**Compact AC servo motor, 100 W**

**Who needs it**
- A supplier of small positioning axes to a large electronics manufacturer, which reopens prices every year.
- The axes index, reverse and creep all day. The motor must know its position when power returns.

**Performance**
- 0.32 N m continuous at 3000 rpm, 0.95 N m for moments, and 6000 rpm at half torque.
- Smooth at creep speed.
- 17-bit absolute position. Turns are counted with the power off.
- 68 N across the middle of the shaft and 58 N along it, for 20,000 h at 3000 rpm.
- No brake.

**Drive and plugs (fixed)**
- 140 V DC bus; 1.6 A rms continuous, 6.9 A crest.
- Four-pole motor plug on M2 screws at 12 × 22.8 mm; earth mates first.
- Seven-pole encoder plug on M2 screws at 8 × 18 mm: 5 V, data pair, shield, and a 3.6 V cell in the cable.

**Fit**
- 40 mm square flange; pilot 30 h7, 3 mm high; two M4 screws on a 46 mm circle, in opposite corners, put in from the motor's side.
- Plain shaft 8 h6, ending 25 mm from the flange face. Room for an optional 18 mm shaft seal.
- At most 105 mm behind the flange face, 45 mm above the axis without plugs, and 500 g.

**Environment**
- IP67 with plugs on, except at the shaft.
- 0 to 40 °C, no fan, class B insulation.

**Volume, cost and supply**
- 50,000 a year. Works cost at most €55, with room to fall 3 % a year.
- We machine, press, wind, mould and assemble electronics. Outside firms offer casting, forging, extrusion, sintering, plating, magnets, bearings and circuit boards.

## Design

**1. What the shaft loads ask of the bearings**

The 68 N acts 12.5 mm ahead of the flange face. With bearing centres 6.3 and 64.4 mm behind it, the rear bearing carries 68 × 18.8 / 58.1 = 22 N and the front one 90 N.

The front bearing must pass through the stator with the rotor, so its outside has to be below the 20.6 mm bore. A 608, at 22 mm, does not pass. A 6800 (10 × 19 × 5) does, and its 10 mm bore lets the shaft have a 9 mm land for the optional seal. At a rating of about 1.7 kN it lasts (1700/90)³ million turns, about 37,000 h. Some makes rate this size at only 1.4 kN, which gives about 21,000 h, so the order names 1.7 kN as the least.

The rear bearing takes all the thrust: 58 N plus 20 N of spring preload. For a 606 (6 × 17 × 6) the equivalent load is 0.56 × 22 + 1.52 × 78 = 131 N. With a rating of 2.26 kN that gives about 28,000 h. A thin-section bearing with half the rating would last an eighth as long.

**2. Fixing the rotor at the rear, beside the encoder**

Over a 60 K rise, aluminium outgrows steel by 58 × 11 × 10⁻⁶ × 60 = 0.04 mm between the bearings. If the front bearing were fixed, most of that would appear in the encoder's optical gap, which is to hold within 0.05 mm. So the rear bearing is clamped, and the front one slides against a wave washer.

The rear seat is 5.8 mm deep for a 6 mm bearing. The outer ring therefore stands 0.2 mm proud, and a steel retainer always grips it.

**3. Torque from a 40 mm square**

- **Poles and slots.** Twelve slots and ten poles, with one coil on each tooth. Nine slots and six poles would have a winding factor of 0.87 against 0.93. A distributed winding needs long end turns; these coils stand only 4 mm out of the stack, which helps the 105 mm limit.
- **Torque.** Four coils of 38 turns in series make 152 turns a phase. With 1 T in the 0.3 mm gap, 1.5 × √2 × 2 × 152 × 0.933 × 1 × 0.035 × 0.01015 = 0.21 N m per ampere rms. Rated torque takes 1.5 A. Peak torque takes 4.5 A rms, or 6.4 A crest. The drive gives 1.6 A and 6.9 A crest, which is enough down to 0.94 T. The 1 T is assumed, though, and neodymium loses about a tenth of its field over 80 K.
- **Speed.** At 6000 rpm the lines generate about 110 V crest, below the 140 V bus.
- **Iron.** The field runs at 250 Hz at rated speed and 500 Hz at the top, so the sheets are 0.35 mm low-loss steel.

**4. Winding through a 1.1 mm slot mouth**

In a one-piece stator the wire would have to enter through 1.1 mm. The ring is therefore split into twelve T-shaped segments. Each is wound in the open, then they are closed into a ring and welded at the outer seams. The die interlocks and counts the 102 sheets of each stack, so nobody handles loose sheets. That serves the price.

**5. Magnets without a sleeve**

Two neodymium rings, 20 mm outside, sit on a steel core. At 6000 rpm their hoop stress is about 7500 × 6.28² = 0.3 MPa, so a sleeve would only widen the gap. A 0.1 mm silicone bond keeps the expanding core from stretching them.

Cogging repeats every 6° (60 steps a turn). Magnetising the two rings 3° apart puts their first-order cogging in opposition.

**6. One casting for flange and body**

An extruded tube has cheap tooling, but the flange, screw flutes and receptacle pad would all be milled or added. At 50,000 a year a die-cast A380 housing forms them at once. Zinc casts well too, but housing and shields come to an estimated 104 g in aluminium, and zinc would add about 150 g and break the 500 g limit.

A separate flange held by four long tie screws would need every corner, and two of them belong to the M4 mounting screws. The pilot, seal recess and front bearing seat go on a small front shield, because they are easier to turn there than on a 66 mm body with 1 mm walls. The shield's rim lies 0.2 mm behind the flange face, so the motor always seats on its flange.

The potted stator slides in with 0.06 mm of play and is bonded. A shrink fit would load walls that are thin at the flats and thick at the corners. Copper loss is 3 × 1.6² × 2.1 = 16 W cold and about 23 W at 130 °C, and it crosses the 0.03 mm adhesive film for less than 1 K.

**7. Reading 131,072 positions a turn**

A magnetic sensor at the shaft's end is cheaper and shorter, but its angular error is usually many times a 17-bit step. An optical disc is used: 22 mm glass, with its three tracks centred at 9 mm radius. A graded shim under the hub sets the 0.3 mm gap. The disc has 0.25 mm of room each way and is centred on the running shaft before it is bonded.

Turns are counted magnetically on the cable's cell, which avoids a gear train. Two magnetic switches sit behind the board, a quarter turn apart and 5 mm off the axis, over the ring magnet on the hub. Taken as a straight strip, the magnet gives them 0.65 × 1.1 / 2π × 1.75 / (0.875² + 2.85²) = 0.022 T. The ring's curve takes about a quarter of that, and the switches need 0.003 T. A low-power counter beside them keeps the count.

**8. Phase connections with no loose leads**

Flying leads mean hand soldering beside the rotor. Instead, a circuit-board ring joins the coils in star and carries three potted sockets. The receptacle's phase pins are cranked 3.7 mm to the rear and plug in through a window. The earth pin is a stud in the housing itself and stands 1 mm above the phase pins, so it mates first.

A seven-wire harness, about 75 mm long, joins the encoder receptacle to its board, with its slack in a loop behind the board. A two-wire lead feeds the LED. The receptacle's block stands turned by 32° in plan.

**9. Keeping water out**

Both shields and the cover have 1 mm O-rings in 0.8 mm of radial room, a 20 % squeeze. The power receptacle is sealed on its face, and the lid by a ring moulded to its outline. The front screws lie outside their O-ring, so their threads need sealant.

**Making**
- Die-cast, then machined: housing and both shields.
- Stamped: sheets and retainer. Die-cut and folded: polyester slot liners.
- Turned: C45 shaft (then ground), rotor core, aluminium encoder hub.
- Moulded: PA6 coil insulators, PBT receptacles, cover and lid, PPS encoder frame, nitrile lid seal.
- Wire parts: bent phase pins, headed earth and signal pins, cut coil pins.
- Circuit boards: connection ring and encoder board.
- Bought to catalogue or drawing: bearings, magnets, screws, O-rings, sockets, encoder chip and disc, turn switches and counter. Standard sizes leave room for second sources in the price talks.

**Assembly and service**
1. Insulate and wind the segments, close and weld the ring, solder the connection ring, pot.
2. Screw the earth pin into the housing, and bond the stator in from the rear. Plug in the power receptacle before the adhesive sets.
3. Fit the front shield with its seal and wave washer.
4. Clamp the rear bearing in its shield, press it on the finished rotor, and slide both in from the rear.
5. Fit the encoder frame, shim, hub, disc and magnet. Align the board on live signals.
6. Plug in the harness with the cover held off, then fit cover, seal and lid.

The lid gives access to the harness. The disc and board are aligned and locked, so an encoder fault means a motor exchange.

**Check against the brief**
- Continuous and peak torque: not yet shown within the drive's current. The gap field with hot magnets, and saturation at peak torque, must be worked out before release; if the field is too low, the coils need more turns, of thinner wire as the slots are full, and the bus leaves some voltage for them. Temperature at 40 °C to be tested.
- 6000 rpm: the generated voltage fits the drive by calculation, 110 V of 140 V.
- No brake, no fan: met, the motor has neither.
- Smooth creep: to be tested.
- 17-bit position: met as resolution. Accuracy is coarser: 0.002 mm of disc eccentricity at 9 mm is 0.8 arcmin, nearly five steps. The board's 3.3 V regulator, its RS-485 driver and the cell's diode are not drawn yet; they must be added before release, so that position and turns reach the drive.
- Turn count with the power off: provided for by two magnetic switches and a counter on the cable's cell. By calculation the magnet gives the switches several times the field they need; the count, with the counter's firmware, is to be tested.
- 20,000 h under shaft loads: met in calculated fatigue life, 28,000 h at the rear bearing and 37,000 h at the front one, with the rating that its order names; grease life to be tested.
- Flange, shaft, seal room and plug screws: met as drawn. The flange is 40 mm square, with a 30 h7 pilot 3 mm high and two M4 holes on 46 mm, reached along the flutes. The shaft is 8 h6 and ends at 25 mm, the seal recess is 18 mm across, and the plug screws stand at 12 × 22.8 and 8 × 18 mm.
- Length behind flange: met, 93.5 mm of 105 over the lid's screw heads.
- Height above axis: met, 39.2 mm of 45.
- Mass: met, 449 g of 500.
- IP67: to be tested; it relies on sealant at the front screws' threads and round the encoder receptacle.
- Class B: materials chosen for it; to be tested.
- €55: not costed. Die-cast bodies, die-stacked segments and plug-in phases serve it; aligning the encoder by hand works against it. The parts, the alignment time for 50,000 a year and the 3 % yearly fall must be priced before release.
- Weak spot: the press of core on shaft. At 0.03 mm the pressure would be 210,000 × 0.03 / 22 × (1 − (11/15.9)²) = 149 MPa, with about 420 MPa of hoop stress at the core's bore, which may yield there. The press is therefore 0.015 mm, which gives 75 MPa and about 210 MPa. Over its 14 mm, at a friction of 0.1, it holds 0.1 × 75 × π × 11 × 14 × 5.5 = 20,000 N mm, or 20 N m against 0.95. A third of that press would still hold 6.7 N m; the tolerances of bore and shaft must be set to keep it between there and 0.02 mm. To be tested.

design.py (build123d, millimetres) builds the pieces and their assembly, and ends with product, the parts list, where each made piece names the folder of its shop programs. Its other words: bodies: what moves as one, the first standing still; joins: how the copies of a body hold; joints: a tree, each at 0 in the pose drawn; cables: drawn only; order: each copy with the way it comes from, and how far; show: about six seconds of the product at work; stands: false if it is held, hung or bolted down; mounted: what a wall, door or bench holds; in_place: wound, tied or threaded where it sits; yearly: how many are made in a year; spec: the ratings, loads, sizes and flows of such a product; drives: what moves each axis; tools: tool points with their payload. Part 1 of 2:

FILE: design.py
"""100 W AC servo motor: 40 mm flange, 8 mm shaft, 12 slots, 10 poles, 17-bit absolute encoder.

Pieces are drawn with Z along the shaft, Y up and X across. A station is a place along Z, from the flange face.
"""

from functools import cache
from math import cos, radians, sin, tan

from build123d import *


# Mounting face: 40 mm servo flange, pilot 30 h7, two M4 screws on PCD 46
FLANGE, FLANGE_T, FLANGE_R, FLANGE_BREAK, FLANGE_BLEND = 40, 5.8, 3, 0.3, 0.5
MOUNT_PCD, MOUNT_D, MOUNT_ANGLE = 46, 4.3, 135
PILOT_D, PILOT_H = 30, 3
PILOT_RELIEF = (0.7, 0.2)  # width and depth at the pilot's root, so that a sharp-edged mate lies flat
AXIS_H = FLANGE / 2

# Shop sizes
LEAD_IN = 0.3
DIE_DRAFT, MOULD_DRAFT, SHROUD_DRAFT = 3, 1, 0.6
DRILL_POINT = 118
M2, M3 = 2, 3
PITCH = {M2: 0.4, M3: 0.5}
CLEARANCE = {M2: 2.4, M3: 3.4}
CLOSE_HOLE = 2.2  # for M2
CORD, GLAND_W, GLAND_WIDE, GLAND_H = 1, 1.35, 1.5, 0.8  # O-ring cord; width of a face groove and of a turned one, depth

# Housing
BODY, BODY_R, HOUSING_END = 38, 2.5, -66
BAND, BAND_R, BAND_L = 38.4, 3, 2.2
FLUTE_AT, FLUTE_R, FLUTE_END = 12.3, 4, -50.3
RELIEF_AT, RELIEF_END = 11.6, -8.1  # each flute is deeper behind the flange, for a washer
GROOVE_Y, GROOVE_W, GROOVE_DEPTH, GROOVE_DRAFT, GROOVE_FROM, GROOVE_TO = 10, 2.2, 0.8, 15, -9, -60.5
PAD_Y, PAD_BOSS_R = 19.4, 2.4
WINDOW, WINDOW_R, WINDOW_DEPTH = (11, 4.4), 1.5, 5
EARTH_BOSS_D, EARTH_BOSS_H, EARTH_RELIEF = 3.6, 1.5, 0.6  # under the receptacle; the relief takes the run-out of the pin's thread
SEAT_D, SEAT_DEPTH = 37.1, 4.8
WALL_BORE, WALL_END, END_ROOM_D = 24, -9.5, 35
MOUTH_DEPTH = 0.6  # lead-ins for the O-rings
CORNER_SCREW = (-14.9, 16.3)  # one of four, a quarter turn apart
CORNER_THREAD, CORNER_DRILL = 8, 16  # two of the holes open into the flutes
TIP_ROOM = 2  # for the tips of the cover's screws
PAD_THREAD, PAD_DRILL = 3.4, 4
KEY_AT, KEY_POCKET, KEY_PEG = (0, -14.7), (3.1, 2.5), (2.7, 2.2)  # clocks the stator: diameter and depth of the pocket and of the peg
PIN_AT, PIN_D, PIN_L, PIN_SUNK, PIN_PRESS, PIN_DRILL, PIN_HOLE = (-11.5, -16.5), 2.5, 6, 4, 0.02, (2.3, 4.6), 2.6  # clocks the rear shield

# Front shield
SHIELD_D, SHIELD_HUB_END, RIM_CHAMFER = 36.9, -9, 0.5
SHIELD_FACE = -0.2  # behind the flange face, so that the motor always seats on the flange, under its two screws
RECESS_D, RECESS_FLOOR, SHAFT_HOLE = 18, -1.5, 11  # the recess takes the optional oil seal
FRONT_SCREW_R, FRONT_SCREW_SEAT, POCKET_D = 14.5, -3.3, 6
SPRING_SEAT, SPRING_H, FRONT_GLAND_AT = -2.8, 1, -6.2
FIT_PLAY = 0.02  # spigots in their bores

# Rear shield
PLATE_T, LUG_T, PLATE_R = 2.7, 2, 3.5
SPIGOT_L, GLAND_FROM, SHOULDER_D, CORNER_HOLE = 4.4, 1, 14.6, 3.2
REGISTER_D, REGISTER_BORE, REGISTER_H = 33, 31, 2.4  # centres the cover and carries its seal
LIGHTENING_R, LIGHTENING_D, LIGHTENING_DEPTH, LIGHTENING_ANGLES = 12.9, 5, 4.2, (60, 90, 120, 210, 240, 300, 330)
RETAINER_R, RETAINER_T, RETAINER_D, RETAINER_NIP = 11.2, 1.21, 28.6, 0.2  # the outer ring stands proud by the nip, so that the narrowest of ISO 492 is clamped too
DOWEL_DS, DOWEL_TAPER, DOWEL_H, DOWEL_PLAY, DOWEL_SEAT_H = (4, 5), 0.15, 0.8, 0.1, 1  # unlike, so that the encoder frame fits one way only
COVER_AT = HOUSING_END - PLATE_T

# Sealed bearings as bore, outside, width, and the play in their H6 seats. The rear one takes 78 N of thrust for 28,000 h at 3000 rpm
FRONT_BEARING, REAR_BEARING, BEARING_PLAY = (10, 19, 5), (6, 17, 6), 0.01
FRONT_BEARING_AT = SPRING_SEAT - SPRING_H - FRONT_BEARING[2]
SEAT_FLOOR = SPIGOT_L + RETAINER_NIP - REAR_BEARING[2]
REAR_BEARING_AT = HOUSING_END + SEAT_FLOOR

# Stator
SLOTS, SHEETS, SHEET_T = 12, 102, 0.35
STATOR_D, STATOR_PLAY, STATOR_BORE, STACK_FRONT = 36, 0.06, 20.6, -14.5  # the stator slides into the housing, and the play takes its adhesive
STACK_L = SHEETS * SHEET_T
STACK_END, STACK_MID = STACK_FRONT - STACK_L, STACK_FRONT - STACK_L / 2
TOOTH_W, TOOTH_ROOT, TOOTH_NECK, TIP_ANGLE, TIP_H = 3, 15.7, 11.1, 12, 0.5
RIB_AT, RIB_R, WELD_CORNER, PEG_AT, PEG_D, PEG_H, PEG_HOLE = 17, 0.3, 0.3, 16.3, 1, 1.2, 1.05
INTERLOCKS, INTERLOCK_D, INTERLOCK_H, INTERLOCK_ROOM = (12.5, 14.5), 1, 0.2, (3.5, 1.3, 0.7)
LINER_T, LINER_FROM, LINER_LAP, LINER_PLAY, LINER_OVERHANG = 0.125, 11.25, 1.3, 0.02, 1.4  # 1.5 from wire to steel, round the film's end
COIL_FROM, COIL_TO, COIL_BUILD, WIRE_D = 11.4, 15.55, (1.1, 2.2), 0.375
SADDLE_H, SADDLE_R = 1.8, 0.4
INNER_CHEEK, OUTER_CHEEK, CHEEK_R, BOARD_SEAT = (0.8, 5.2, 3), (8, 4.1), 17.3, (1.8, 4.7)  # thickness, width, height; width, height
COIL_PIN_R, COIL_PIN_D, COIL_PIN_L, COIL_PIN_DEPTH, COIL_PIN_HOLE = 16.5, 0.6, 4.2, 2.2, 0.9
PIN_ANGLE = 6  # the pins stand in pairs, so the ring can't go on one hole off
RING_OD, RING_ID, BOARD_T = 35.2, 21.4, 1
RING_AT = STACK_END - BOARD_SEAT[1]
PIN_SOCKET_D, PIN_SOCKET_BORE, PIN_SOCKET_Y, PIN_SOCKET_DEPTH = 1.9, 1.5, (11.5, 15.4), 3
FINGER_L, FINGER_T, FINGER_NIP, FINGER_SLIT = 2, 0.08, 0.1, 0.2
SOCKET_LEG_D, SOCKET_LEG_TIP, LEAD_HOLE = 0.8, 0.4, 1
RESIN_FRONT, RESIN_END, RESIN_PLAY, HUMP_END, FUNNEL_D = -9.7, -57, 0.05, -59.4, (1.2, 2.2)

# Rotor
SHAFT_D, SHAFT_TIP, SHAFT_CHAMFER = 8, 25, 0.5  # 8 h6 for a clamp coupling
LAND_D, LAND_AT = 9, 3.2
CENTRE_D, CENTRE_PILOT, CENTRE_DEPTH = 3.3, 1.6, 3.5
COLLAR_D, CORE_BORE, CORE_PRESS, CORE_GRIP, NECK_D, TAIL_END = 12.4, 11, 0.015, 14, 8, -74.5
TAIL_THREAD, TAIL_DRILL, TAIL_CENTRE_D, BEARING_PRESS = 6.5, 8.5, 3.5, 0.005
CORE_FRONT, CORE_L, CORE_D, CORE_RIM_D, CORE_RIM_L = -14, 36, 15.9, 17, 1
MAGNET_D, MAGNET_L, MAGNET_BOND, BOND_LINE = 20, 17.5, 0.1, 0.05
CORE_END = CORE_FRONT - CORE_L

# Power receptacle
POWER_AT, BASE, BASE_R, BASE_H, BASE_BLEND, EDGE_R = -54, (28, 16.6), 2, 5, 1, 0.3
POWER_SCREW_X, LOBE_R, PLUG_SCREW_Z, HEAD_ROOM_D, HEAD_SEAT = 11.4, 5.3, 6, 5.4, 3.2
SHROUD, SHROUD_WALL, SHROUD_TOP = (15, 7), 0.85, 9.3
SHROUD_CORNER, MOUTH_R, KEY_W, KEY_SETBACK = 0.6, 0.4, 1.2, 0.8
SLOT, SLOT_AT, SLOT_DEPTH = (16, 1), 4.6, 2.2
POWER_FLOOR, POWER_GLAND, CORING = 4.2, (17.4, 13.6, 3), (8.6, 3, -3.4, 1.8)  # the coring's length, width, place and depth
POWER_PITCH, POWER_PIN_D, POWER_PIN_L, EARTH_PIN_L, PIN_POINT = 3.2, 1, 3.2, 4.2, 0.25
CRANK, CRANK_AT, CRANK_R, POWER_TAIL = 3.7, 1.5, 1, 6.7  # the phase pins step to the rear inside the floor, and plug into the stator
EARTH_THREAD, EARTH_HEX, EARTH_ROOM, EARTH_HOLE = 3.2, (3.2, 1.1), (4.1, 3), 1.3
COLLAR_AT = -1.2  # buried in the floor

# Encoder cover and lid
COVER_L, COVER_R, COVER_DRAFT = 21.3, 2.8, 0.5
NOTCH_R, NOTCH_L, NOTCH_LEAN = 3.1, 9.6, 25
RIDGE, CREST, RIDGE_R, RIDGE_FOOT = (18.8, 25.3), (11, 30.5), 1, 18.7
BLOCK, BLOCK_R, BLOCK_TOP, BLOCK_AT, BLOCK_ANGLE = (12.4, 22.6), 2, 34.1, -79.4, 32
INSERTS, INSERT_D, INSERT_L, INSERT_HOLE = (8, 18), 3, 4, 8
ROOM_D, ROOM_DRAFT, CHIMNEY, FLOOR_T, MOUTH_D = 33.8, 0.7, (14.4, 23.1), 3, 33.1
CHIMNEY_R, CHIMNEY_BLEND = 2.4, 3
COVER_GLAND_L, LID_CORD, LID_GLAND_H, LID_GLAND_L = 1.5, 1.5, 1.15, 2.1  # both seals are squeezed radially
COVER_SCREW, SCREW_BAY_R = (-16.4, 11.3), 2.15  # one of two, half a turn apart
COVER_WAIST = NOTCH_L + 1  # where the two pins of a screw's hole meet
LIMITER_D, LIMITER_GRIP, LIMITER_SEAM = 2.8, 0.06, 0.4  # steel sleeves take the screws' preload off the plastic
CORING_AT, CORING_D = (12.2, 16.2), 3
LID_T, LID_INSET, LID_EDGE_R, CREST_SEAT, CREST_RECESS_R = 1.7, 0.4, 0.6, 1.1, 2.3
LIP_H, LIP_W, LIP_PLAY, LIP_LEAD = 3, 1.2, 0.15, 0.9
LID_SCREW, CREST_SCREW = (-16, -13.2), (-2.6, 27.6)  # the first is one of four, a quarter turn apart
PILOT_HOLE, PILOT_DEPTH = 1.9, 6.5  # for 2.2 tapping screws in glass-filled plastic
LID_REBATE = LID_GLAND_H - LIP_PLAY
LID_AT = COVER_AT - COVER_L

# Encoder receptacle
SOCKET, SOCKET_R, SOCKET_H, SOCKET_MOUTH, SOCKET_KEY = (7.2, 10), 0.3, 5.1, (4.5, 7.6), 0.8
DIMPLE_D, DIMPLE_PITCH, DIMPLE_AT = 0.6, 4.1, -2.8
SOCKET_SUNK, SOCKET_FLOOR, WIRE_WAY = 4, (-2.2, -0.4), (5.2, 9.8)  # the way passes the harness's plug
SIGNAL_PITCH, SIGNAL_ROWS, SIGNAL_PIN_D, SIGNAL_PIN_L, SIGNAL_TAIL = 1.6, 0.95, 0.6, 4.4, 4.2
SIGNAL_PINS = [(-SIGNAL_ROWS if k % 2 == 0 else SIGNAL_ROWS, (k - 3) * SIGNAL_PITCH / 2) for k in range(7)]

# Encoder, by heights behind the rear shield
DECK, DECK_D, DECK_HOLE, DECK_FLAT = (4.2, 5.7), 32.4, 10, 14
FOOT_R, FOOT_D, FOOT_BORE, FOOT_T = 11.8, 6.6, 4.5, 1.5
POST_R, POST_D, PEG_POST_D, POST_PEG, POST_PEG_H = 13.7, 4.6, 3.2, 1.6, 1.4
TRIM = 0.25  # how far the disc and the board can be shifted each way, to centre the one and align the other
SHIM_D, SHIM_T = 9, 0.5  # picked by gauge from 0.1 to 0.9, it sets the optical gap within 0.05
TRACK_R, WELL_D, WELL_TOP, LED_AT, LED_D, LED_PITCH, LED_LEG = 9, 5.5, 8, 5.2, 4.7, 2.54, 2.6
HUB_D, HUB_BORE_TO, HUB_WEB_TO, HUB_FLANGE_D, HUB_FLANGE_T, HUB_NOSE_D, HUB_HEAD_D = 8.6, 6.5, 8.6, 12, 1, 8, 5.8
DISC_D, DISC_T, DISC_AT, TURN_MAGNET = 22, 0.5, 10.4, (11.6, 1.1)
OPTICAL_GAP, MASK, DETECTOR = 0.3, (4, 0.4), (5, 1)
TURN_SWITCH_R, TURN_SWITCH, TURN_COUNTER = 5, (3, 1.1), (3, 0.9)  # behind the board, the switches over the turn magnet
BOARD_AT = DISC_AT + DISC_T + OPTICAL_GAP + MASK[1] + DETECTOR[1]
BOARD_FLAT, BOARD_HOLE, BOARD_KEY_HOLE = 13, 2.2 + 2 * TRIM, POST_PEG + 2 * TRIM
HARNESS_MOUTH, LED_MOUTH = 11.8, -10.6
LOOP_AT, LOOP_R, LOOP_PITCH, LOOP_HEIGHTS = 2, 6, 0.7, (20, 18.8)  # the harness's service loop, behind the board
SH_H, SH_DEPTH, SH_PLUG_IN, SH_PLUG_OUT = 2.9, 4.25, 3, 2  # JST SH, 1 mm pitch

# Labels
LABEL_AT, LABEL_Y, LABEL_SIDE, LABEL_R, LABEL_T = -34.4, -2.4, 16.5, 1.4, 0.1
RATING_LABEL = (32, 15)


def polar(r, angle):
    return r * cos(radians(angle)), r * sin(radians(angle))


def turned_copies(place, count):
    return [tuple(Vector(place).rotate(Axis.Z, 360 / count * k))[:2] for k in range(count)]


def lean(height, angle):
    return height * tan(radians(angle))


def level(z):
    return Plane.XY.offset(z)


def roof(y, z=0, turn=0):
    """A plane that looks up, y above the axis: its X runs across the motor and its Y to the rear."""
    return Plane(origin=(0, y, z), x_dir=(cos(radians(turn)), 0, -sin(radians(turn))), z_dir=(0, 1, 0))


def section(points):
    """The half section (radius, z) of a round piece."""
    with BuildSketch(Plane.XZ) as half:
        with BuildLine():
            Polyline(*points, close=True)
        make_face()
    return half.sketch


def drilled(d, depth, thread=None):
    """The half section of a blind hole that goes down from z = 0; thread is (diameter, length)."""
    mouth = [(thread[0] / 2, 0), (thread[0] / 2, -thread[1]), (d / 2, -thread[1])] if thread else [(d / 2, 0)]
    return section([(0, 0), *mouth, (d / 2, -depth), (0, -depth - d / 2 / tan(radians(DRILL_POINT / 2)))])


def plain(d, depth):
    with BuildPart() as hole:
        revolve(drilled(d, depth), Axis.Z)
    return hole.part


def tapped(d, length, depth):
    with BuildPart() as hole:
        revolve(drilled(d - PITCH[d], depth, (d, length)), Axis.Z)
    return hole.part


CORNER_SCREWS = turned_copies(CORNER_SCREW, 4)
MOUNT_HOLES = [polar(MOUNT_PCD / 2, MOUNT_ANGLE + a) for a in (0, 180)]
FRONT_SCREWS = [polar(FRONT_SCREW_R, 90 + 120 * k) for k in range(3)]
POWER_SCREWS = [(x, 0) for x in (-POWER_SCREW_X, POWER_SCREW_X)]
PLUG_SCREWS = [(x, y) for x, _ in POWER_SCREWS for y in (-PLUG_SCREW_Z, PLUG_SCREW_Z)]
POWER_PINS = [((k - 1.5) * POWER_PITCH, 0) for k in range(4)]
PHASE_PINS, EARTH_PIN = POWER_PINS[:3], POWER_PINS[3]
TAILS_X, TAILS_AT = PHASE_PINS[1][0], POWER_AT - CRANK
LEAD_PADS = [(-x, PIN_SOCKET_Y[0] + SOCKET_LEG_D / 2) for x, _ in PHASE_PINS]
RETAINER_SCREWS = [polar(RETAINER_R, 30 + 120 * k) for k in range(3)]
COVER_SCREWS = turned_copies(COVER_SCREW, 2)
LID_SCREWS = [*turned_copies(LID_SCREW, 4), CREST_SCREW]
FEET = [polar(FOOT_R, a) for a in (0, 180)]
BOARD_SCREWS = [polar(POST_R, a) for a in (45, 225)]
BOARD_KEY, BOARD_REST = polar(POST_R, 135), polar(POST_R, 315)
INSERT_PLACES = [(v * INSERTS[1] / 2, u * INSERTS[0] / 2) for u in (-1, 1) for v in (-1, 1)]
TOOTH_ANGLES = [360 / SLOTS * k for k in range(SLOTS)]
REAR_END = Pos(0, 0, STACK_END) * Rot(180, 0, 0)
BLOCK_FACE = roof(BLOCK_TOP, BLOCK_AT - COVER_AT, BLOCK_ANGLE)


# ---------------------------------------------------------------- frame

@cache
def flute():
    """The room for a mounting screw, its washer and its key, along the upper near corner."""
    with BuildPart() as room:
        for at, end in ((FLUTE_AT, FLUTE_END), (RELIEF_AT, RELIEF_END)):
            rise, foot = FLANGE - at, -at - lean(BODY / 2 - at, DIE_DRAFT) / 2
            with BuildPart():
                with BuildSketch() as corner:
                    Polygon((foot, at), (foot + lean(rise, DIE_DRAFT), FLANGE), (-FLANGE, FLANGE), (-FLANGE, at), align=None)
                    fillet(corner.vertices().sort_by_distance((0, 0, 0))[0], FLUTE_R)
                extrude(amount=HOUSING_END)
                with BuildSketch(Plane.YZ):
                    front = [(y, lean(y - RELIEF_AT, DIE_DRAFT / 2) - FLANGE_T) for y in (FLANGE, at)]
                    Polygon((at, end), (FLANGE, end - lean(rise, DIE_DRAFT / 2)), *front, align=None)
                extrude(amount=-FLANGE, mode=Mode.INTERSECT)
    return room.part


@cache
def housing_outside(stock=0):
    """The housing as the four slides of the die form it, with stock on both ends and on the pad."""
    with BuildPart() as outside:
        with BuildSketch(level(stock)):
            RectangleRounded(FLANGE, FLANGE, FLANGE_R)
        extrude(amount=-FLANGE_T - stock)
        fillet(outside.edges().group_by(Axis.Z)[0], FLANGE_BLEND)
        chamfer(outside.edges().group_by(Axis.Z)[-1], FLANGE_BREAK + stock)
        with BuildSketch(level(-FLANGE_T)):
            RectangleRounded(BODY, BODY, BODY_R)
        extrude(amount=HOUSING_END + FLANGE_T)
        with BuildSketch(level(HOUSING_END + BAND_L)):
            RectangleRounded(BAND, BAND, BAND_R)
        extrude(amount=-BAND_L - stock)
        with PolarLocations(0, 2):
            add(flute(), mode=Mode.SUBTRACT)
        for way in (-1, 1):
            with BuildSketch(Plane((way * BODY / 2, 0, (GROOVE_FROM + GROOVE_TO) / 2), (0, 1, 0), (way, 0, 0))):
                with GridLocations(2 * GROOVE_Y, 0, 2, 1):
                    Rectangle(GROOVE_W, GROOVE_FROM - GROOVE_TO)
            extrude(amount=-GROOVE_DEPTH, taper=GROOVE_DRAFT, mode=Mode.SUBTRACT)
        # Boss under the plug's near front screw, standing in the flute
        with BuildSketch(roof(FLUTE_AT, POWER_AT)):
            with Locations((-POWER_SCREW_X, -PLUG_SCREW_Z)):
                Circle(PAD_BOSS_R + lean(PAD_Y - FLUTE_AT, DIE_DRAFT))
            with Locations((-POWER_SCREW_X, -PLUG_SCREW_Z + PAD_BOSS_R)):
                Rectangle(2 * PAD_BOSS_R - 0.4, 2 * PAD_BOSS_R)
        extrude(amount=PAD_Y + stock - FLUTE_AT, taper=DIE_DRAFT)
        # Pad for the power receptacle
        with BuildSketch(roof(BODY / 2, POWER_AT)):
            RectangleRounded(2 * FLUTE_AT - 1, BASE[1], BASE_R)
            with Locations((0, (BASE[1] / 2 + POWER_AT - FLUTE_END) / 2 + 0.2)):
                RectangleRounded(BASE[0], BASE[1] / 2 - POWER_AT + FLUTE_END - 0.4, BASE_R)
            with Locations((BASE[0] / 4, 0)):
                RectangleRounded(BASE[0] / 2, BASE[1], BASE_R)
        extrude(amount=PAD_Y + stock - BODY / 2)
        # Boss for the earth pin's thread
        with BuildSketch(roof(PAD_Y + stock, POWER_AT)):
            with Locations(EARTH_PIN):
                Circle(EARTH_BOSS_D / 2 + stock)
        extrude(amount=EARTH_BOSS_H, taper=DIE_DRAFT if stock else 0)
    return outside.part


@cache
def window():
    """The way for the phase pins' tails, 1.5 clear of them all round."""
    with BuildPart() as way:
        with BuildSketch(roof(PAD_Y + 1, TAILS_AT)):
            with Locations((TAILS_X, 0)):
                RectangleRounded(*WINDOW, WINDOW_R)
        extrude(amount=-WINDOW_DEPTH - 1, taper=DIE_DRAFT)
    return way.part


def key_cone(d, depth, start):
    """The stator's key or its pocket: d across at the front wall, and drafted from the station start to its depth in the wall."""
    with BuildPart() as cone:
        with BuildSketch(level(start)):
            with Locations(KEY_AT):
                Circle(d / 2 + lean(WALL_END - start, DIE_DRAFT))
        extrude(amount=WALL_END + depth - start, taper=DIE_DRAFT)
    return cone.part


def make_housing():
    seat, wall, room, bore = SEAT_D / 2, WALL_BORE / 2, END_ROOM_D / 2, STATOR_D / 2
    with BuildPart() as housing:
        add(housing_outside())
        revolve(section([(0, 0), (seat + LEAD_IN, 0), (seat, -LEAD_IN), (seat, -SEAT_DEPTH), (wall + LEAD_IN, -SEAT_DEPTH), (wall, -SEAT_DEPTH - MOUTH_DEPTH),
                         (wall, WALL_END), (room, WALL_END), (room, STACK_FRONT), (bore, STACK_FRONT), (bore, HOUSING_END + MOUTH_DEPTH),
                         (bore + LEAD_IN, HOUSING_END), (0, HOUSING_END)]), Axis.Z, mode=Mode.SUBTRACT)
        add([window(), key_cone(*KEY_POCKET, WALL_END)], mode=Mode.SUBTRACT)
        with Locations(*MOUNT_HOLES):
            CounterSinkHole(MOUNT_D / 2, MOUNT_D / 2 + LEAD_IN, FLANGE_T + 1, 90)
        with Locations(*FRONT_SCREWS):
            Hole(M3 / 2, -WALL_END + 1)
        with Locations(*[Location((x, y, HOUSING_END), (180, 0, 0)) for x, y in CORNER_SCREWS]):
            add(tapped(M3, CORNER_THREAD, CORNER_DRILL), mode=Mode.SUBTRACT)
        with Locations(*[Location((x, y, HOUSING_END), (180, 0, 0)) for x, y in COVER_SCREWS]):
            add(plain(CLEARANCE[M2], TIP_ROOM), mode=Mode.SUBTRACT)
        with Locations(roof(PAD_Y, POWER_AT)), Locations(*POWER_SCREWS, *PLUG_SCREWS):
            add(tapped(M2, PAD_THREAD, PAD_DRILL), mode=Mode.SUBTRACT)
        with Locations(roof(PAD_Y + EARTH_BOSS_H, POWER_AT)), Locations(EARTH_PIN):
            CounterBoreHole(M2 / 2, CLEARANCE[M2] / 2, EARTH_RELIEF, EARTH_BOSS_H + WINDOW_DEPTH)
        with Locations(Location((*PIN_AT, HOUSING_END), (180, 0, 0))):
            add(plain(*PIN_DRILL), mode=Mode.SUBTRACT)
            Cylinder((PIN_D - PIN_PRESS) / 2, PIN_SUNK, align=(Align.CENTER, Align.CENTER, Align.MAX), mode=Mode.SUBTRACT)
    return housing.part


@cache
def screw_pocket():
    """A cast pocket for a cap screw's head, with its hole; z = 0 is the seat."""
    top, bottom = PILOT_H - FRONT_SCREW_SEAT + 1, -SEAT_DEPTH - FRONT_SCREW_SEAT - 1
    with BuildPart() as pocket:
        revolve(section([(0, top), (POCKET_D / 2 + lean(top, DIE_DRAFT), top), (POCKET_D / 2, 0), (CLEARANCE[M3] / 2 + lean(-bottom, DIE_DRAFT), 0),
                         (CLEARANCE[M3] / 2, bottom), (0, bottom)]), Axis.Z)
    return pocket.part


def make_front_shield():
    pilot, rim, hub, seat, c = PILOT_D / 2, SHIELD_D / 2, (WALL_BORE - FIT_PLAY) / 2, (FRONT_BEARING[1] + BEARING_PLAY) / 2, LEAD_IN
    root, gland_end = WALL_BORE / 2 - GLAND_H, FRONT_GLAND_AT - GLAND_WIDE  # the seal lies inside the screws' circle
    relief_to, neck = SHIELD_FACE + PILOT_RELIEF[0], pilot - PILOT_RELIEF[1]
    with BuildPart() as shield:
        revolve(section([(SHAFT_HOLE / 2, RECESS_FLOOR), (RECESS_D / 2, RECESS_FLOOR), (RECESS_D / 2, PILOT_H - 0.5), (RECESS_D / 2 + 0.5, PILOT_H),
                         (pilot - c, PILOT_H), (pilot, PILOT_H - c), (pilot, relief_to), (neck, relief_to), (neck, SHIELD_FACE),
                         (rim, SHIELD_FACE), (rim, RIM_CHAMFER - SEAT_DEPTH), (rim - RIM_CHAMFER, -SEAT_DEPTH),
                         (hub, -SEAT_DEPTH), (hub, FRONT_GLAND_AT), (root, FRONT_GLAND_AT), (root, gland_end), (hub, gland_end),
                         (hub, SHIELD_HUB_END + c), (hub - c, SHIELD_HUB_END), (seat + c, SHIELD_HUB_END),
                         (seat, SHIELD_HUB_END + c), (seat, SPRING_SEAT), (SHAFT_HOLE / 2, SPRING_SEAT)]), Axis.Z)
        with Locations(*[(x, y, FRONT_SCREW_SEAT) for x, y in FRONT_SCREWS]):
            add(screw_pocket(), mode=Mode.SUBTRACT)
    return shield.part


def notch_outline():
    """The room round a corner screw's head, open to the corner."""
    x, y = CORNER_SCREW
    lip = Vector(x, y) + Vector(polar(NOTCH_R, 270 - NOTCH_LEAN))
    far = lip + Vector(polar(8, 180 - NOTCH_LEAN))
    with BuildSketch() as outline:
        with BuildLine():
            RadiusArc(lip, (x + NOTCH_R, y), -NOTCH_R)
            Polyline((x + NOTCH_R, y), (x + NOTCH_R, y + 7), (far.X, y + 7), far, lip)
        make_face()
    return outline.sketch


@cache
def rear_plate(stock=0):
    """The rear shield's square plate as cast, with its screw lugs; z = 0 is the joint face."""
    with BuildPart() as plate:
        with BuildSketch(level(stock)):
            RectangleRounded(BAND + 2 * lean(stock, DIE_DRAFT), BAND + 2 * lean(stock, DIE_DRAFT), PLATE_R + lean(stock, DIE_DRAFT))
        extrude(amount=-PLATE_T - 2 * stock, taper=DIE_DRAFT)
        with BuildSketch(level(-LUG_T)):
            with PolarLocations(0, 4):
                add(notch_outline())
        extrude(amount=-PLATE_T, mode=Mode.SUBTRACT)
    return plate.part


@cache
def lightening():
    """Seven cored pockets in the rear shield, between its screws."""
    with BuildPart() as pockets:
        with Locations(*[(*polar(LIGHTENING_R, a), SPIGOT_L - LIGHTENING_DEPTH) for a in LIGHTENING_ANGLES]):
            Cone(LIGHTENING_D / 2 - 0.4, LIGHTENING_D / 2 + 0.1, LIGHTENING_DEPTH + 1, align=(Align.CENTER, Align.CENTER, Align.MIN))
        fillet(pockets.edges().filter_by(GeomType.CIRCLE).group_by(Axis.Z)[0], 0.8)
    return pockets.part


def make_rear_shield():
    spigot, root, seat, c = (STATOR_D - FIT_PLAY) / 2, STATOR_D / 2 - GLAND_H, (REAR_BEARING[1] + BEARING_PLAY) / 2, LEAD_IN
    register, rear = REGISTER_D / 2, -PLATE_T - REGISTER_H
    with BuildPart() as shield:
        add(rear_plate())
        revolve(section([(0, 0), (spigot, 0), (spigot, GLAND_FROM), (root, GLAND_FROM), (root, GLAND_FROM + GLAND_WIDE), (spigot, GLAND_FROM + GLAND_WIDE),
                         (spigot, SPIGOT_L - c), (spigot - c, SPIGOT_L), (0, SPIGOT_L)]), Axis.Z)
        revolve(section([(0, SPIGOT_L), (seat + c, SPIGOT_L), (seat, SPIGOT_L - c), (seat, SEAT_FLOOR), (SHOULDER_D / 2, SEAT_FLOOR), (SHOULDER_D / 2, -PLATE_T),
                         (0, -PLATE_T)]), Axis.Z, mode=Mode.SUBTRACT)
        revolve(section([(REGISTER_BORE / 2, -PLATE_T), (register, -PLATE_T), (register, rear + c), (register - c, rear), (REGISTER_BORE / 2, rear)]), Axis.Z)
        add(lightening(), mode=Mode.SUBTRACT)
        with Locations(*CORNER_SCREWS):
            Hole(CORNER_HOLE / 2)
        with Locations(PIN_AT):
            Hole(PIN_HOLE / 2)
        with Locations(*COVER_SCREWS, *FEET, *RETAINER_SCREWS):
            Hole(M2 / 2)
        with BuildSketch(level(-PLATE_T)):
            for foot, d in zip(FEET, DOWEL_DS):
                with Locations(foot):
                    Circle((d + DOWEL_PLAY) / 2)
        extrude(amount=DOWEL_SEAT_H, mode=Mode.SUBTRACT)
    return shield.part


def make_bearing_retainer():
    with BuildPart() as retainer:
        add(make_ring(RETAINER_D, SHOULDER_D, RETAINER_T))
        with Locations(*RETAINER_SCREWS):
            Hole(CLEARANCE[M2] / 2)
    return retainer.part


# ---------------------------------------------------------------- stator

def lamination_outline():
    """One T of twelve, its tooth along X; the rib on one edge lies in the next one's groove, and the cut corners take the weld."""
    seam, back, bore = 180 / SLOTS, (STATOR_D - STATOR_PLAY) / 2, STATOR_BORE / 2
    flank = [(TOOTH_ROOT, lean(TOOTH_ROOT, seam)), (TOOTH_ROOT, TOOTH_W / 2), (TOOTH_NECK, TOOTH_W / 2), polar(bore + TIP_H, TIP_ANGLE), polar(bore, TIP_ANGLE)]
    with BuildSketch() as outline:
        with BuildLine():
            ThreePointArc(polar(back, -seam), (back, 0), polar(back, seam))
            Polyline(polar(back, seam), *flank)
            ThreePointArc(polar(bore, TIP_ANGLE), (bore, 0), polar(bore, -TIP_ANGLE))
            Polyline(*[(x, -y) for x, y in reversed(flank)], polar(back, -seam))
        make_face()
        fillet([v for v in outline.vertices() if abs(v.X - TOOTH_ROOT) < 1e-6 and abs(v.Y) < TOOTH_W], SHEET_T / 2)
        chamfer([outline.vertices().sort_by_distance(polar(back, a))[0] for a in (-seam, seam)], WELD_CORNER)
        with Locations(polar(RIB_AT, -seam)):
            Circle(RIB_R)
        with Locations(polar(RIB_AT, seam)):
            Circle(RIB_R + 0.02, mode=Mode.SUBTRACT)
    return outline.sketch


def make_lamination():
    """Two half-sheared pegs lock each sheet into the next as the die stacks them."""
    with BuildPart() as lamination:
        extrude(lamination_outline(), SHEET_T)
        with Locations((PEG_AT, 0)):
            Hole(PEG_HOLE / 2)
        for z, mode in ((SHEET_T, Mode.ADD), (0, Mode.SUBTRACT)):
            with Locations(*[(x, 0, z) for x in INTERLOCKS]):
                Cylinder(INTERLOCK_D / 2, INTERLOCK_H, align=(Align.CENTER, Align.CENTER, Align.MIN), mode=mode)
    return lamination.part


def liner_path(inset=0):
    """The film's corners, on its outer face or inset from that: a short lap, the tooth's tip, its flank, the yoke, and a flap that parts the coil from its neighbour."""
    seam = 180 / SLOTS

    def by_seam(x, off):
        return x, lean(x, seam) - (off + inset) / cos(radians(seam))

    tip, root, flank, under = LINER_FROM + inset, TOOTH_ROOT - inset, TOOTH_W / 2 + inset, 2 * LINER_PLAY + LINER_T
    slant = inset * sin(radians(seam))
    return [by_seam(LINER_FROM + LINER_LAP + slant, under), by_seam(tip, under), (tip, flank), (root, flank), by_seam(root, LINER_PLAY), by_seam(LINER_FROM + LINER_T + slant, LINER_PLAY)]


def make_slot_liner():
    """It closes round one side of a coil, and stands out of the stack at both ends, over the insulators' saddles."""
    outer, inner = liner_path(), liner_path(LINER_T)
    with BuildPart() as liner:
        with BuildSketch():
            with BuildLine():
                FilletPolyline(*outer, radius=2 * LINER_T)
                FilletPolyline(*inner, radius=LINER_T)
                Line(outer[0], inner[0])
                Line(outer[-1], inner[-1])
            make_face()
        extrude(amount=STACK_L / 2 + LINER_OVERHANG, both=True)
    return liner.part


def cheek_outline(width):
    with BuildSketch() as outline:
        with Locations((TOOTH_ROOT, 0)):
            Rectangle(CHEEK_R, width, align=(Align.MIN, Align.CENTER))
        Circle(CHEEK_R, mode=Mode.INTERSECT)
    return outline.sketch


def coil_pins():
    return [Pos(*polar(COIL_PIN_R, a), OUTER_CHEEK[1] - COIL_PIN_DEPTH) * make_coil_pin() for a in (-PIN_ANGLE, PIN_ANGLE)]


def make_tooth_insulator():
    with BuildPart() as insulator:
        with BuildSketch(Plane.YZ.offset(LINER_FROM - 0.2)) as saddle:
            Rectangle(TOOTH_W, SADDLE_H, align=(Align.CENTER, Align.MIN))
            fillet(saddle.vertices().group_by(Axis.Y)[-1], SADDLE_R)
        extrude(amount=TOOTH_ROOT - LINER_FROM + 0.4)
        with BuildSketch():
            with Locations((LINER_FROM, 0)):
                Rectangle(*INNER_CHEEK[:2], align=(Align.MAX, Align.CENTER))
        extrude(amount=INNER_CHEEK[2], taper=MOULD_DRAFT / 2)
        extrude(cheek_outline(OUTER_CHEEK[0]), OUTER_CHEEK[1], taper=MOULD_DRAFT)
        # Room for the end sheet's interlock pegs
        with BuildSketch():
            with Locations((sum(INTERLOCKS) / 2, 0)):
                SlotOverall(*INTERLOCK_ROOM[:2])
        extrude(amount=INTERLOCK_ROOM[2], taper=DIE_DRAFT, mode=Mode.SUBTRACT)
        with Locations((PEG_AT, 0, -PEG_H / 2)):
            Cone(PEG_D / 2 - 0.05, PEG_D / 2, PEG_H)
    return insulator.part


def make_terminal_insulator():
    """The rear one of a tooth: it is moulded round the coil's two pins, and has a seat for the connection ring."""
    with BuildPart() as insulator:
        add(make_tooth_insulator())
        extrude(cheek_outline(BOARD_SEAT[0]), BOARD_SEAT[1], taper=MOULD_DRAFT)
        add(coil_pins(), mode=Mode.SUBTRACT)
    return insulator.part


def coil_outline(build):
    """A turn's outline, so far out from the lined tooth."""
    with BuildSketch() as outline:
        RectangleRounded(TOOTH_W + 2 * (LINER_T + build), STACK_L + 2 * (SADDLE_H + build), SADDLE_R + LINER_T / 2 + build)
    return outline.sketch


def coil_outside(past=0):
    """The coil's outer shape, run on so far past its ends."""
    rise = past * (COIL_BUILD[1] - COIL_BUILD[0]) / (COIL_TO - COIL_FROM)
    with BuildPart() as outside:
        loft([Plane.YZ.offset(COIL_FROM - past) * coil_outline(COIL_BUILD[0] - rise), Plane.YZ.offset(COIL_TO + past) * coil_outline(COIL_BUILD[1] + rise)], ruled=True)
    return outside.part


@cache
def make_coil():
    """38 turns, in layers of 10, 9, 9, 7 and 3 that fill half a slot, drawn as one body, simplified.

    Both ends are wrapped round the pins at the rear.
    """
    wrap = -STACK_L / 2 - (OUTER_CHEEK[1] + BOARD_SEAT[1]) / 2
    with BuildPart() as coil:
        add(coil_outside())
        extrude(Plane.YZ * coil_outline(0), STATOR_D, mode=Mode.SUBTRACT)
        for x, y in (polar(COIL_PIN_R, -PIN_ANGLE), polar(COIL_PIN_R, PIN_ANGLE)):
            with BuildLine() as tail:
                FilletPolyline((COIL_TO - 0.5, y, wrap + 1.4), (COIL_TO - 0.5, y, wrap), (x, y, wrap), radius=WIRE_D)
            with BuildSketch(Plane(tail.line @ 0, z_dir=tail.line % 0)):
                Circle(WIRE_D / 2)
            sweep(path=tail.line)
            with Locations((x, y, wrap)):
                Cylinder(COIL_PIN_D / 2 + WIRE_D, WIRE_D + 0.1)
                Cylinder(COIL_PIN_D / 2, 1, mode=Mode.SUBTRACT)
    return coil.part


def make_coil_pin():
    with BuildPart() as pin:
        Cylinder(COIL_PIN_D / 2, COIL_PIN_L, align=(Align.CENTER, Align.CENTER, Align.MIN))
    return pin.part


def make_connection_ring():
    with BuildPart() as ring:
        with BuildSketch():
            Circle(RING_OD / 2)
            Circle(RING_ID / 2, mode=Mode.SUBTRACT)
            for angle in (-PIN_ANGLE, PIN_ANGLE):
                with PolarLocations(COIL_PIN_R, SLOTS, angle):
                    Circle(COIL_PIN_HOLE / 2, mode=Mode.SUBTRACT)
            with Locations(*LEAD_PADS):
                Circle(LEAD_HOLE / 2, mode=Mode.SUBTRACT)
        extrude(amount=BOARD_T)
    return ring.part


def make_pin_socket():
    """A closed shell with four spring fingers, drawn a tenth into their pin, on a leg through the connection ring; its mouth looks up along Y."""
    low, mouth = PIN_SOCKET_Y
    shell, bore, grip, floor = PIN_SOCKET_D / 2, PIN_SOCKET_BORE / 2, POWER_PIN_D / 2 - FINGER_NIP, mouth - PIN_SOCKET_DEPTH
    with BuildPart() as socket:
        with BuildSketch():
            Polygon((grip, mouth - FINGER_L), (grip + FINGER_T, mouth - FINGER_L), (bore + FINGER_T, mouth), (bore, mouth), align=None)
        revolve(axis=Axis.Y)
        for turn in (0, 90):
            Box(FINGER_SLIT, STATOR_D, PIN_SOCKET_D, rotation=(0, turn, 0), mode=Mode.SUBTRACT)
        with BuildSketch():
            Polygon((0, low - 0.1), (shell, low - 0.1), (shell, mouth), (bore, mouth), (bore, floor), (0, floor), align=None)
        revolve(axis=Axis.Y)
        with Locations((0, LEAD_PADS[0][1])):
            Cylinder(SOCKET_LEG_D / 2, RING_AT + SOCKET_LEG_TIP - TAILS_AT, align=(Align.CENTER, Align.CENTER, Align.MIN))
    return socket.part


def make_stator_resin():
    """Cast under vacuum round the wound and wired stator, on a mandrel; what soaks in between turns, films and pins is not drawn, simplified.

    The mould holds the three sockets by pins, which leave their funnels, and forms the key in line with them.
    """
    bore, front, rear = STATOR_BORE / 2, END_ROOM_D / 2 - RESIN_PLAY, STATOR_D / 2 - RESIN_PLAY
    mouth, throat, lip = PIN_SOCKET_Y[1], FUNNEL_D[0] / 2, FUNNEL_D[1] / 2
    with BuildPart() as tooth:
        add([coil_outside(LEAD_IN).moved(Pos(0, 0, STACK_MID)), make_tooth_insulator().moved(Pos(0, 0, STACK_FRONT)), make_terminal_insulator().moved(REAR_END)])
        add([pin.moved(REAR_END) for pin in coil_pins()])
        with Locations((COIL_TO - 1, 0, RING_AT)):
            Box(CHEEK_R - COIL_TO + 1, 2 * (lean(COIL_PIN_R, PIN_ANGLE) + COIL_PIN_D + WIRE_D), 2 * (BOARD_SEAT[1] - OUTER_CHEEK[1]), align=(Align.MIN, Align.CENTER, Align.MIN))
    with BuildPart() as resin:
        revolve(section([(bore, STACK_FRONT), (front, STACK_FRONT), (front, RESIN_FRONT - LEAD_IN), (front - LEAD_IN, RESIN_FRONT), (bore, RESIN_FRONT)]), Axis.Z)
        revolve(section([(bore, STACK_END), (rear, STACK_END), (rear, RESIN_END), (bore + LEAD_IN, RESIN_END), (bore, RESIN_END + LEAD_IN)]), Axis.Z)
        # Wedges in the slots' mouths
        with BuildSketch(level(STACK_END)):
            RegularPolygon(LINER_FROM, SLOTS, major_radius=False, rotation=180 / SLOTS)
            Circle(bore, mode=Mode.SUBTRACT)
            with PolarLocations(0, SLOTS):
                add(lamination_outline(), mode=Mode.SUBTRACT)
        extrude(amount=STACK_L)
        # Hump round the sockets, and key
        with BuildSketch(level(RESIN_END)):
            Circle(rear)
            Circle(bore + LEAD_IN, mode=Mode.SUBTRACT)
            with Locations((TAILS_X, 0)):
                Rectangle(WINDOW[0], STATOR_D, align=(Align.CENTER, Align.MIN), mode=Mode.INTERSECT)
        extrude(amount=HUMP_END - RESIN_END)
        add(key_cone(*KEY_PEG, RESIN_FRONT))
        # What it is cast round
        with BuildSketch(level(STACK_MID)):
            RegularPolygon(TOOTH_ROOT, SLOTS, major_radius=False, rotation=180 / SLOTS)
            RegularPolygon(LINER_FROM, SLOTS, major_radius=False, rotation=180 / SLOTS, mode=Mode.SUBTRACT)
        extrude(amount=STACK_L / 2 + LINER_OVERHANG, both=True, mode=Mode.SUBTRACT)
        with PolarLocations(0, SLOTS):
            add(tooth.part, mode=Mode.SUBTRACT)
        add(make_ring(RING_OD, RING_ID, BOARD_T).moved(Pos(0, 0, RING_AT - BOARD_T)), mode=Mode.SUBTRACT)
        for x, _ in PHASE_PINS:
            add(make_pin_socket().moved(Pos(x, 0, TAILS_AT)), mode=Mode.SUBTRACT)
            with BuildSketch(level(TAILS_AT)), Locations((x, 0)):
                Polygon((0, mouth - PIN_SOCKET_DEPTH), (PIN_SOCKET_D / 2, mouth - PIN_SOCKET_DEPTH), (PIN_SOCKET_D / 2, mouth), (throat, mouth), (throat, mouth + 1), (lip, STATOR_D / 2), (0, STATOR_D / 2), align=None)
            revolve(axis=Axis((x, 0, TAILS_AT), (0, 1, 0)), mode=Mode.SUBTRACT)
    return resin.part


# ---------------------------------------------------------------- rotor

FRONT_JOURNAL_D, REAR_JOURNAL_D = FRONT_BEARING[0] + BEARING_PRESS, REAR_BEARING[0] + BEARING_PRESS
CORE_SEAT_D, CORE_GUIDE_D, TAIL_D = CORE_BORE + CORE_PRESS, CORE_BORE - FIT_PLAY, REAR_BEARING[0] - FIT_PLAY
GRIP_FROM = CORE_FRONT - CORE_GRIP  # the core slides on up to here, and is pressed from here to the collar
JOURNAL_FROM, NECK_END = FRONT_BEARING_AT + FRONT_BEARING[2] + 0.6, REAR_BEARING_AT + REAR_BEARING[2]
# From the tip to the collar, and from the tail to the collar, as (radius, station)
SHAFT_FRONT = [(SHAFT_D / 2 - SHAFT_CHAMFER, SHAFT_TIP), (SHAFT_D / 2, SHAFT_TIP - SHAFT_CHAMFER), (SHAFT_D / 2, LAND_AT), (LAND_D / 2, LAND_AT - 0.5),
               (LAND_D / 2, JOURNAL_FROM + 0.5), (FRONT_JOURNAL_D / 2, JOURNAL_FROM), (FRONT_JOURNAL_D / 2, FRONT_BEARING_AT), (COLLAR_D / 2, FRONT_BEARING_AT)]
SHAFT_REAR = [(TAIL_D / 2 - LEAD_IN, TAIL_END), (TAIL_D / 2, TAIL_END + LEAD_IN), (TAIL_D / 2, REAR_BEARING_AT - 0.2), (REAR_JOURNAL_D / 2, REAR_BEARING_AT),
              (REAR_JOURNAL_D / 2, NECK_END), (NECK_D / 2, NECK_END), (NECK_D / 2, CORE_END - 1), (CORE_GUIDE_D / 2 - LEAD_IN, CORE_END - 1),
              (CORE_GUIDE_D / 2, CORE_END), (CORE_GUIDE_D / 2, GRIP_FROM - 0.5), (CORE_SEAT_D / 2, GRIP_FROM), (CORE_SEAT_D / 2, CORE_FRONT), (COLLAR_D / 2, CORE_FRONT)]


def make_shaft():
    cone = (CENTRE_D - CENTRE_PILOT) / 2 / tan(radians(30))
    with BuildPart() as shaft:
        revolve(section([(0, SHAFT_TIP), *SHAFT_FRONT, *reversed(SHAFT_REAR), (0, TAIL_END)]), Axis.Z)
        # 60 degree centres at both ends
        with Locations((0, 0, SHAFT_TIP)):
            CounterSinkHole(CENTRE_PILOT / 2, CENTRE_D / 2, cone + 0.1, 60)
        revolve(drilled(CENTRE_PILOT, CENTRE_DEPTH).moved(Pos(0, 0, SHAFT_TIP)), Axis.Z, mode=Mode.SUBTRACT)
        with Locations(Location((0, 0, TAIL_END), (180, 0, 0))):
            add(tapped(M3, TAIL_THREAD, TAIL_DRILL), mode=Mode.SUBTRACT)
            CounterSinkHole(M3 / 2, TAIL_CENTRE_D / 2, 1, 60)
    return shaft.part


def make_rotor_core():
    bore, seat, c = CORE_BORE / 2, CORE_D / 2, LEAD_IN
    with BuildPart() as core:
        revolve(section([(bore + c, 0), (CORE_RIM_D / 2, 0), (CORE_RIM_D / 2, -CORE_RIM_L), (seat, -CORE_RIM_L), (seat, c - CORE_L), (seat - c, -CORE_L),
                         (bore, -CORE_L), (bore, -c)]), Axis.Z)
    return core.part


def make_ring(outside, bore, length):
    with BuildPart() as ring:
        with BuildSketch():
            Circle(outside / 2)
            Circle(bore / 2, mode=Mode.SUBTRACT)
        extrude(amount=length)
    return ring.part


def make_magnet_ring():
    """Bonded unmagnetised, so its angle doesn't matter: one fixture then gives both rings their ten poles, 3 degrees apart against cogging.

    The silicone adhesive, with glass beads that centre the ring, is cured at 130 C: in service the core is never larger than it was then, and doesn't stretch the ring.
    """
    with BuildPart() as ring:
        add(make_ring(MAGNET_D, CORE_D + 2 * MAGNET_BOND, MAGNET_L))
        chamfer(ring.edges().filter_by(GeomType.CIRCLE), LEAD_IN)
    return ring.part


# ---------------------------------------------------------------- receptacles

def make_power_receptacle():
    """For a 4-pole screw-down motor plug, M2 screws at 12 x 22.8; Z is up."""
    mouth = (SHROUD[0] - 2 * SHROUD_WALL, SHROUD[1] - 2 * SHROUD_WALL)
    with BuildPart() as receptacle:
        with BuildSketch():
            RectangleRounded(*BASE, BASE_R)
        extrude(amount=BASE_H, taper=MOULD_DRAFT)
        with Locations(*[(x, y, BASE_H / 2) for x, y in POWER_SCREWS]):
            Cone(LOBE_R, LOBE_R - lean(BASE_H, MOULD_DRAFT), BASE_H)
        fillet([e for e in receptacle.edges() if abs(e.center().Z - BASE_H / 2) < 1 and 1 < abs(e.center().Y) < LOBE_R], BASE_BLEND)
        fillet(receptacle.edges().group_by(Axis.Z)[-1], EDGE_R)
        with BuildSketch(level(BASE_H)) as shroud:
            Rectangle(SHROUD[0] + 0.1, SHROUD[1] + 0.1)
            chamfer(shroud.vertices(), SHROUD_CORNER)
        extrude(amount=SHROUD_TOP - BASE_H, taper=SHROUD_DRAFT)
        with BuildSketch(level(SHROUD_TOP)):
            RectangleRounded(*mouth, MOUTH_R)
        extrude(amount=POWER_FLOOR - SHROUD_TOP, taper=SHROUD_DRAFT, mode=Mode.SUBTRACT)
        # Key on the rear wall
        with BuildSketch(level(POWER_FLOOR)):
            with Locations((0, mouth[1] / 2)):
                Rectangle(KEY_W, KEY_W)
        extrude(amount=SHROUD_TOP - POWER_FLOOR - KEY_SETBACK, taper=MOULD_DRAFT)
        with BuildSketch(level(BASE_H)):
            with GridLocations(0, 2 * SLOT_AT, 1, 2):
                SlotOverall(*SLOT)
        extrude(amount=-SLOT_DEPTH, taper=MOULD_DRAFT, mode=Mode.SUBTRACT)
        with Locations(*[(x, y, BASE_H) for x, y in POWER_SCREWS]):
            CounterBoreHole(CLEARANCE[M2] / 2, HEAD_ROOM_D / 2, BASE_H - HEAD_SEAT)
        with Locations(*PLUG_SCREWS):
            Hole(CLEARANCE[M2] / 2)
        # Room for the earth pin and its boss, coring, and the seal's groove
        with BuildSketch():
            with Locations(EARTH_PIN):
                Circle(EARTH_ROOM[0] / 2)
        extrude(amount=EARTH_ROOM[1], taper=DIE_DRAFT, mode=Mode.SUBTRACT)
        with Locations(EARTH_PIN):
            Hole(EARTH_HOLE / 2)
        with BuildSketch():
            with Locations((2 * TAILS_X + POWER_PIN_D / 2, CORING[2])):
                RectangleRounded(*CORING[:2], 1)
        extrude(amount=CORING[3], taper=DIE_DRAFT, mode=Mode.SUBTRACT)
        with BuildSketch():
            RectangleRounded(POWER_GLAND[0] + GLAND_W, POWER_GLAND[1] + GLAND_W, POWER_GLAND[2] + GLAND_W / 2)
            RectangleRounded(POWER_GLAND[0] - GLAND_W, POWER_GLAND[1] - GLAND_W, POWER_GLAND[2] - GLAND_W / 2, mode=Mode.SUBTRACT)
        extrude(amount=GLAND_H, mode=Mode.SUBTRACT)
        add(power_contacts(), mode=Mode.SUBTRACT)
    return receptacle.part


def contact_profile(d, length, tail):
    """A pin whose collar anchors it in the plastic; z = 0 is the receptacle's floor."""
    r, collar, nose = d / 2, 0.8 * d, d / 4
    return [(0, -tail), (r - nose / 2, -tail), (r, nose - tail), (r, COLLAR_AT), (collar, COLLAR_AT), (collar, COLLAR_AT + d / 2), (r, COLLAR_AT + d / 2),
            (r, length - 2 * nose), (r - nose, length), (0, length)]


def make_contact(d, length, tail):
    with BuildPart() as pin:
        revolve(section(contact_profile(d, length, tail)), Axis.Z)
    return pin.part

def make_power_pin():
    """Its crank anchors it in the plastic; z = 0 is the receptacle's underside."""
    with BuildPart() as pin:
        with BuildLine() as path:
            FilletPolyline((0, 0, POWER_FLOOR + POWER_PIN_L), (0, 0, CRANK_AT), (0, CRANK, CRANK_AT), (0, CRANK, -POWER_TAIL), radius=CRANK_R)
        with BuildSketch(Plane(path.line @ 0, z_dir=path.line % 0)):
            Circle(POWER_PIN_D / 2)
        sweep(path=path.line)
        ends = pin.edges().sort_by(Axis.Z)
        chamfer([ends[0], ends[-1]], PIN_POINT)
    return pin.part


def earth_profile(thread, collar):
    """The earth pin's half section, with these diameters on its thread and collar; z = 0 is the face that bears on the housing's boss."""
    r, tip = POWER_PIN_D / 2, POWER_FLOOR + EARTH_PIN_L - EARTH_BOSS_H
    return [(0, -EARTH_THREAD), (thread / 2 - PIN_POINT, -EARTH_THREAD), (thread / 2, PIN_POINT - EARTH_THREAD), (thread / 2, 0), (collar / 2, 0), (collar / 2, EARTH_HEX[1]),
            (r, EARTH_HEX[1]), (r, tip - 2 * PIN_POINT), (r - PIN_POINT, tip), (0, tip)]


def make_earth_pin(thread=M2):
    """A stud that is screwed into the housing itself. It stands higher than the phase pins, and so mates first."""
    with BuildPart() as pin:
        revolve(section(earth_profile(thread, EARTH_HEX[0] - 0.1)), Axis.Z)
        with BuildSketch():
            RegularPolygon(EARTH_HEX[0] / 2, 6, major_radius=False)
        extrude(amount=EARTH_HEX[1])
    return pin.part


def make_signal_pin():
    return make_contact(SIGNAL_PIN_D, SIGNAL_PIN_L, SIGNAL_TAIL)


def power_contacts():
    return [Pos(x, y) * make_power_pin() for x, y in PHASE_PINS]


def signal_contacts():
    return [Pos(v, u, SOCKET_FLOOR[1]) * make_signal_pin() for u, v in SIGNAL_PINS]


def make_encoder_receptacle():
    """For a 7-pole screw-down encoder plug; Z is up, from the top of the cover's block."""
    with BuildPart() as receptacle:
        with BuildSketch() as waist:
            RectangleRounded(SOCKET[1], SOCKET[0], SOCKET_R)
        extrude(amount=SOCKET_H, taper=SHROUD_DRAFT)
        extrude(waist.sketch, -SOCKET_SUNK, taper=MOULD_DRAFT)
        # Two cut corners key the plug
        with BuildSketch(level(SOCKET_H)) as mouth:
            Rectangle(SOCKET_MOUTH[1], SOCKET_MOUTH[0])
            chamfer(mouth.vertices().group_by(Axis.Y)[0], SOCKET_KEY)
        extrude(amount=SOCKET_FLOOR[1] - SOCKET_H, taper=SHROUD_DRAFT, mode=Mode.SUBTRACT)
        with Locations((0, DIMPLE_AT, SOCKET_H)), GridLocations(DIMPLE_PITCH, 0, 3, 1):
            Hole(DIMPLE_D / 2, DIMPLE_D / 2)
        # Well for the solder tails and their sealant
        with BuildSketch(level(-SOCKET_SUNK)):
            RectangleRounded(SOCKET_MOUTH[1], SOCKET_MOUTH[0], 0.5)
        extrude(amount=SOCKET_SUNK + SOCKET_FLOOR[0], taper=MOULD_DRAFT, mode=Mode.SUBTRACT)
        add(signal_contacts(), mode=Mode.SUBTRACT)
    return receptacle.part


# ---------------------------------------------------------------- encoder

def room_outline(grow=0):
    """The encoder's round room with the chimney for its harness."""
    with BuildSketch() as outline:
        Circle(ROOM_D / 2 + grow)
        Rectangle(CHIMNEY[0] + 2 * grow, CHIMNEY[1] + grow, align=(Align.CENTER, Align.MIN))
        fillet(outline.vertices().group_by(Axis.Y)[-1], CHIMNEY_R + grow)
        fillet([v for v in outline.vertices() if 10 < v.Y < ROOM_D / 2 + 1], CHIMNEY_BLEND - grow)
    return outline.sketch


def stepped_outline(steps, foot, inset=0):
    """Steps (width, top) that stand on the cover's roof at the height foot, seen from the rear."""
    edge = RIDGE[0] / 2 + 2 * RIDGE_R
    flank = [(edge, foot - 2), (edge, foot)]
    for width, top in steps:
        flank += [(width / 2 - inset + lean(top - inset - foot, MOULD_DRAFT), foot), (width / 2 - inset, top - inset)]
        foot = top - inset
    with BuildSketch() as outline:
        Polygon(*flank, *[(-x, y) for x, y in reversed(flank)], align=None)
        fillet([v for v in outline.vertices() if abs(v.X) < edge - 0.1], RIDGE_R)
    return outline.sketch


@cache
def cover_shell():
    """The cover's square body; z = 0 is its front face."""
    with BuildPart() as shell:
        with BuildSketch(level(-COVER_L)):
            RectangleRounded(BODY, BODY, COVER_R)
        extrude(amount=COVER_L, taper=COVER_DRAFT)
    return shell.part


@cache
def cover_room():
    with BuildPart() as room:
        extrude(room_outline().moved(Pos(0, 0, -COVER_L)), COVER_L - FLOOR_T, taper=ROOM_DRAFT)
    return room.part


@cache
def receptacle_pocket():
    """The seat of the encoder receptacle, and the way down from it for the harness."""
    with BuildPart() as pocket:
        with BuildSketch(BLOCK_FACE):
            RectangleRounded(SOCKET[1] + 2 * BOND_LINE, SOCKET[0] + 2 * BOND_LINE, SOCKET_R + BOND_LINE)
        extrude(amount=-SOCKET_SUNK, taper=MOULD_DRAFT)
        with BuildSketch(BLOCK_FACE.offset(-SOCKET_SUNK)):
            RectangleRounded(WIRE_WAY[1], WIRE_WAY[0], 0.5)
        extrude(amount=CHIMNEY[1] - 1 - BLOCK_TOP + SOCKET_SUNK, taper=MOULD_DRAFT)
    return pocket.part
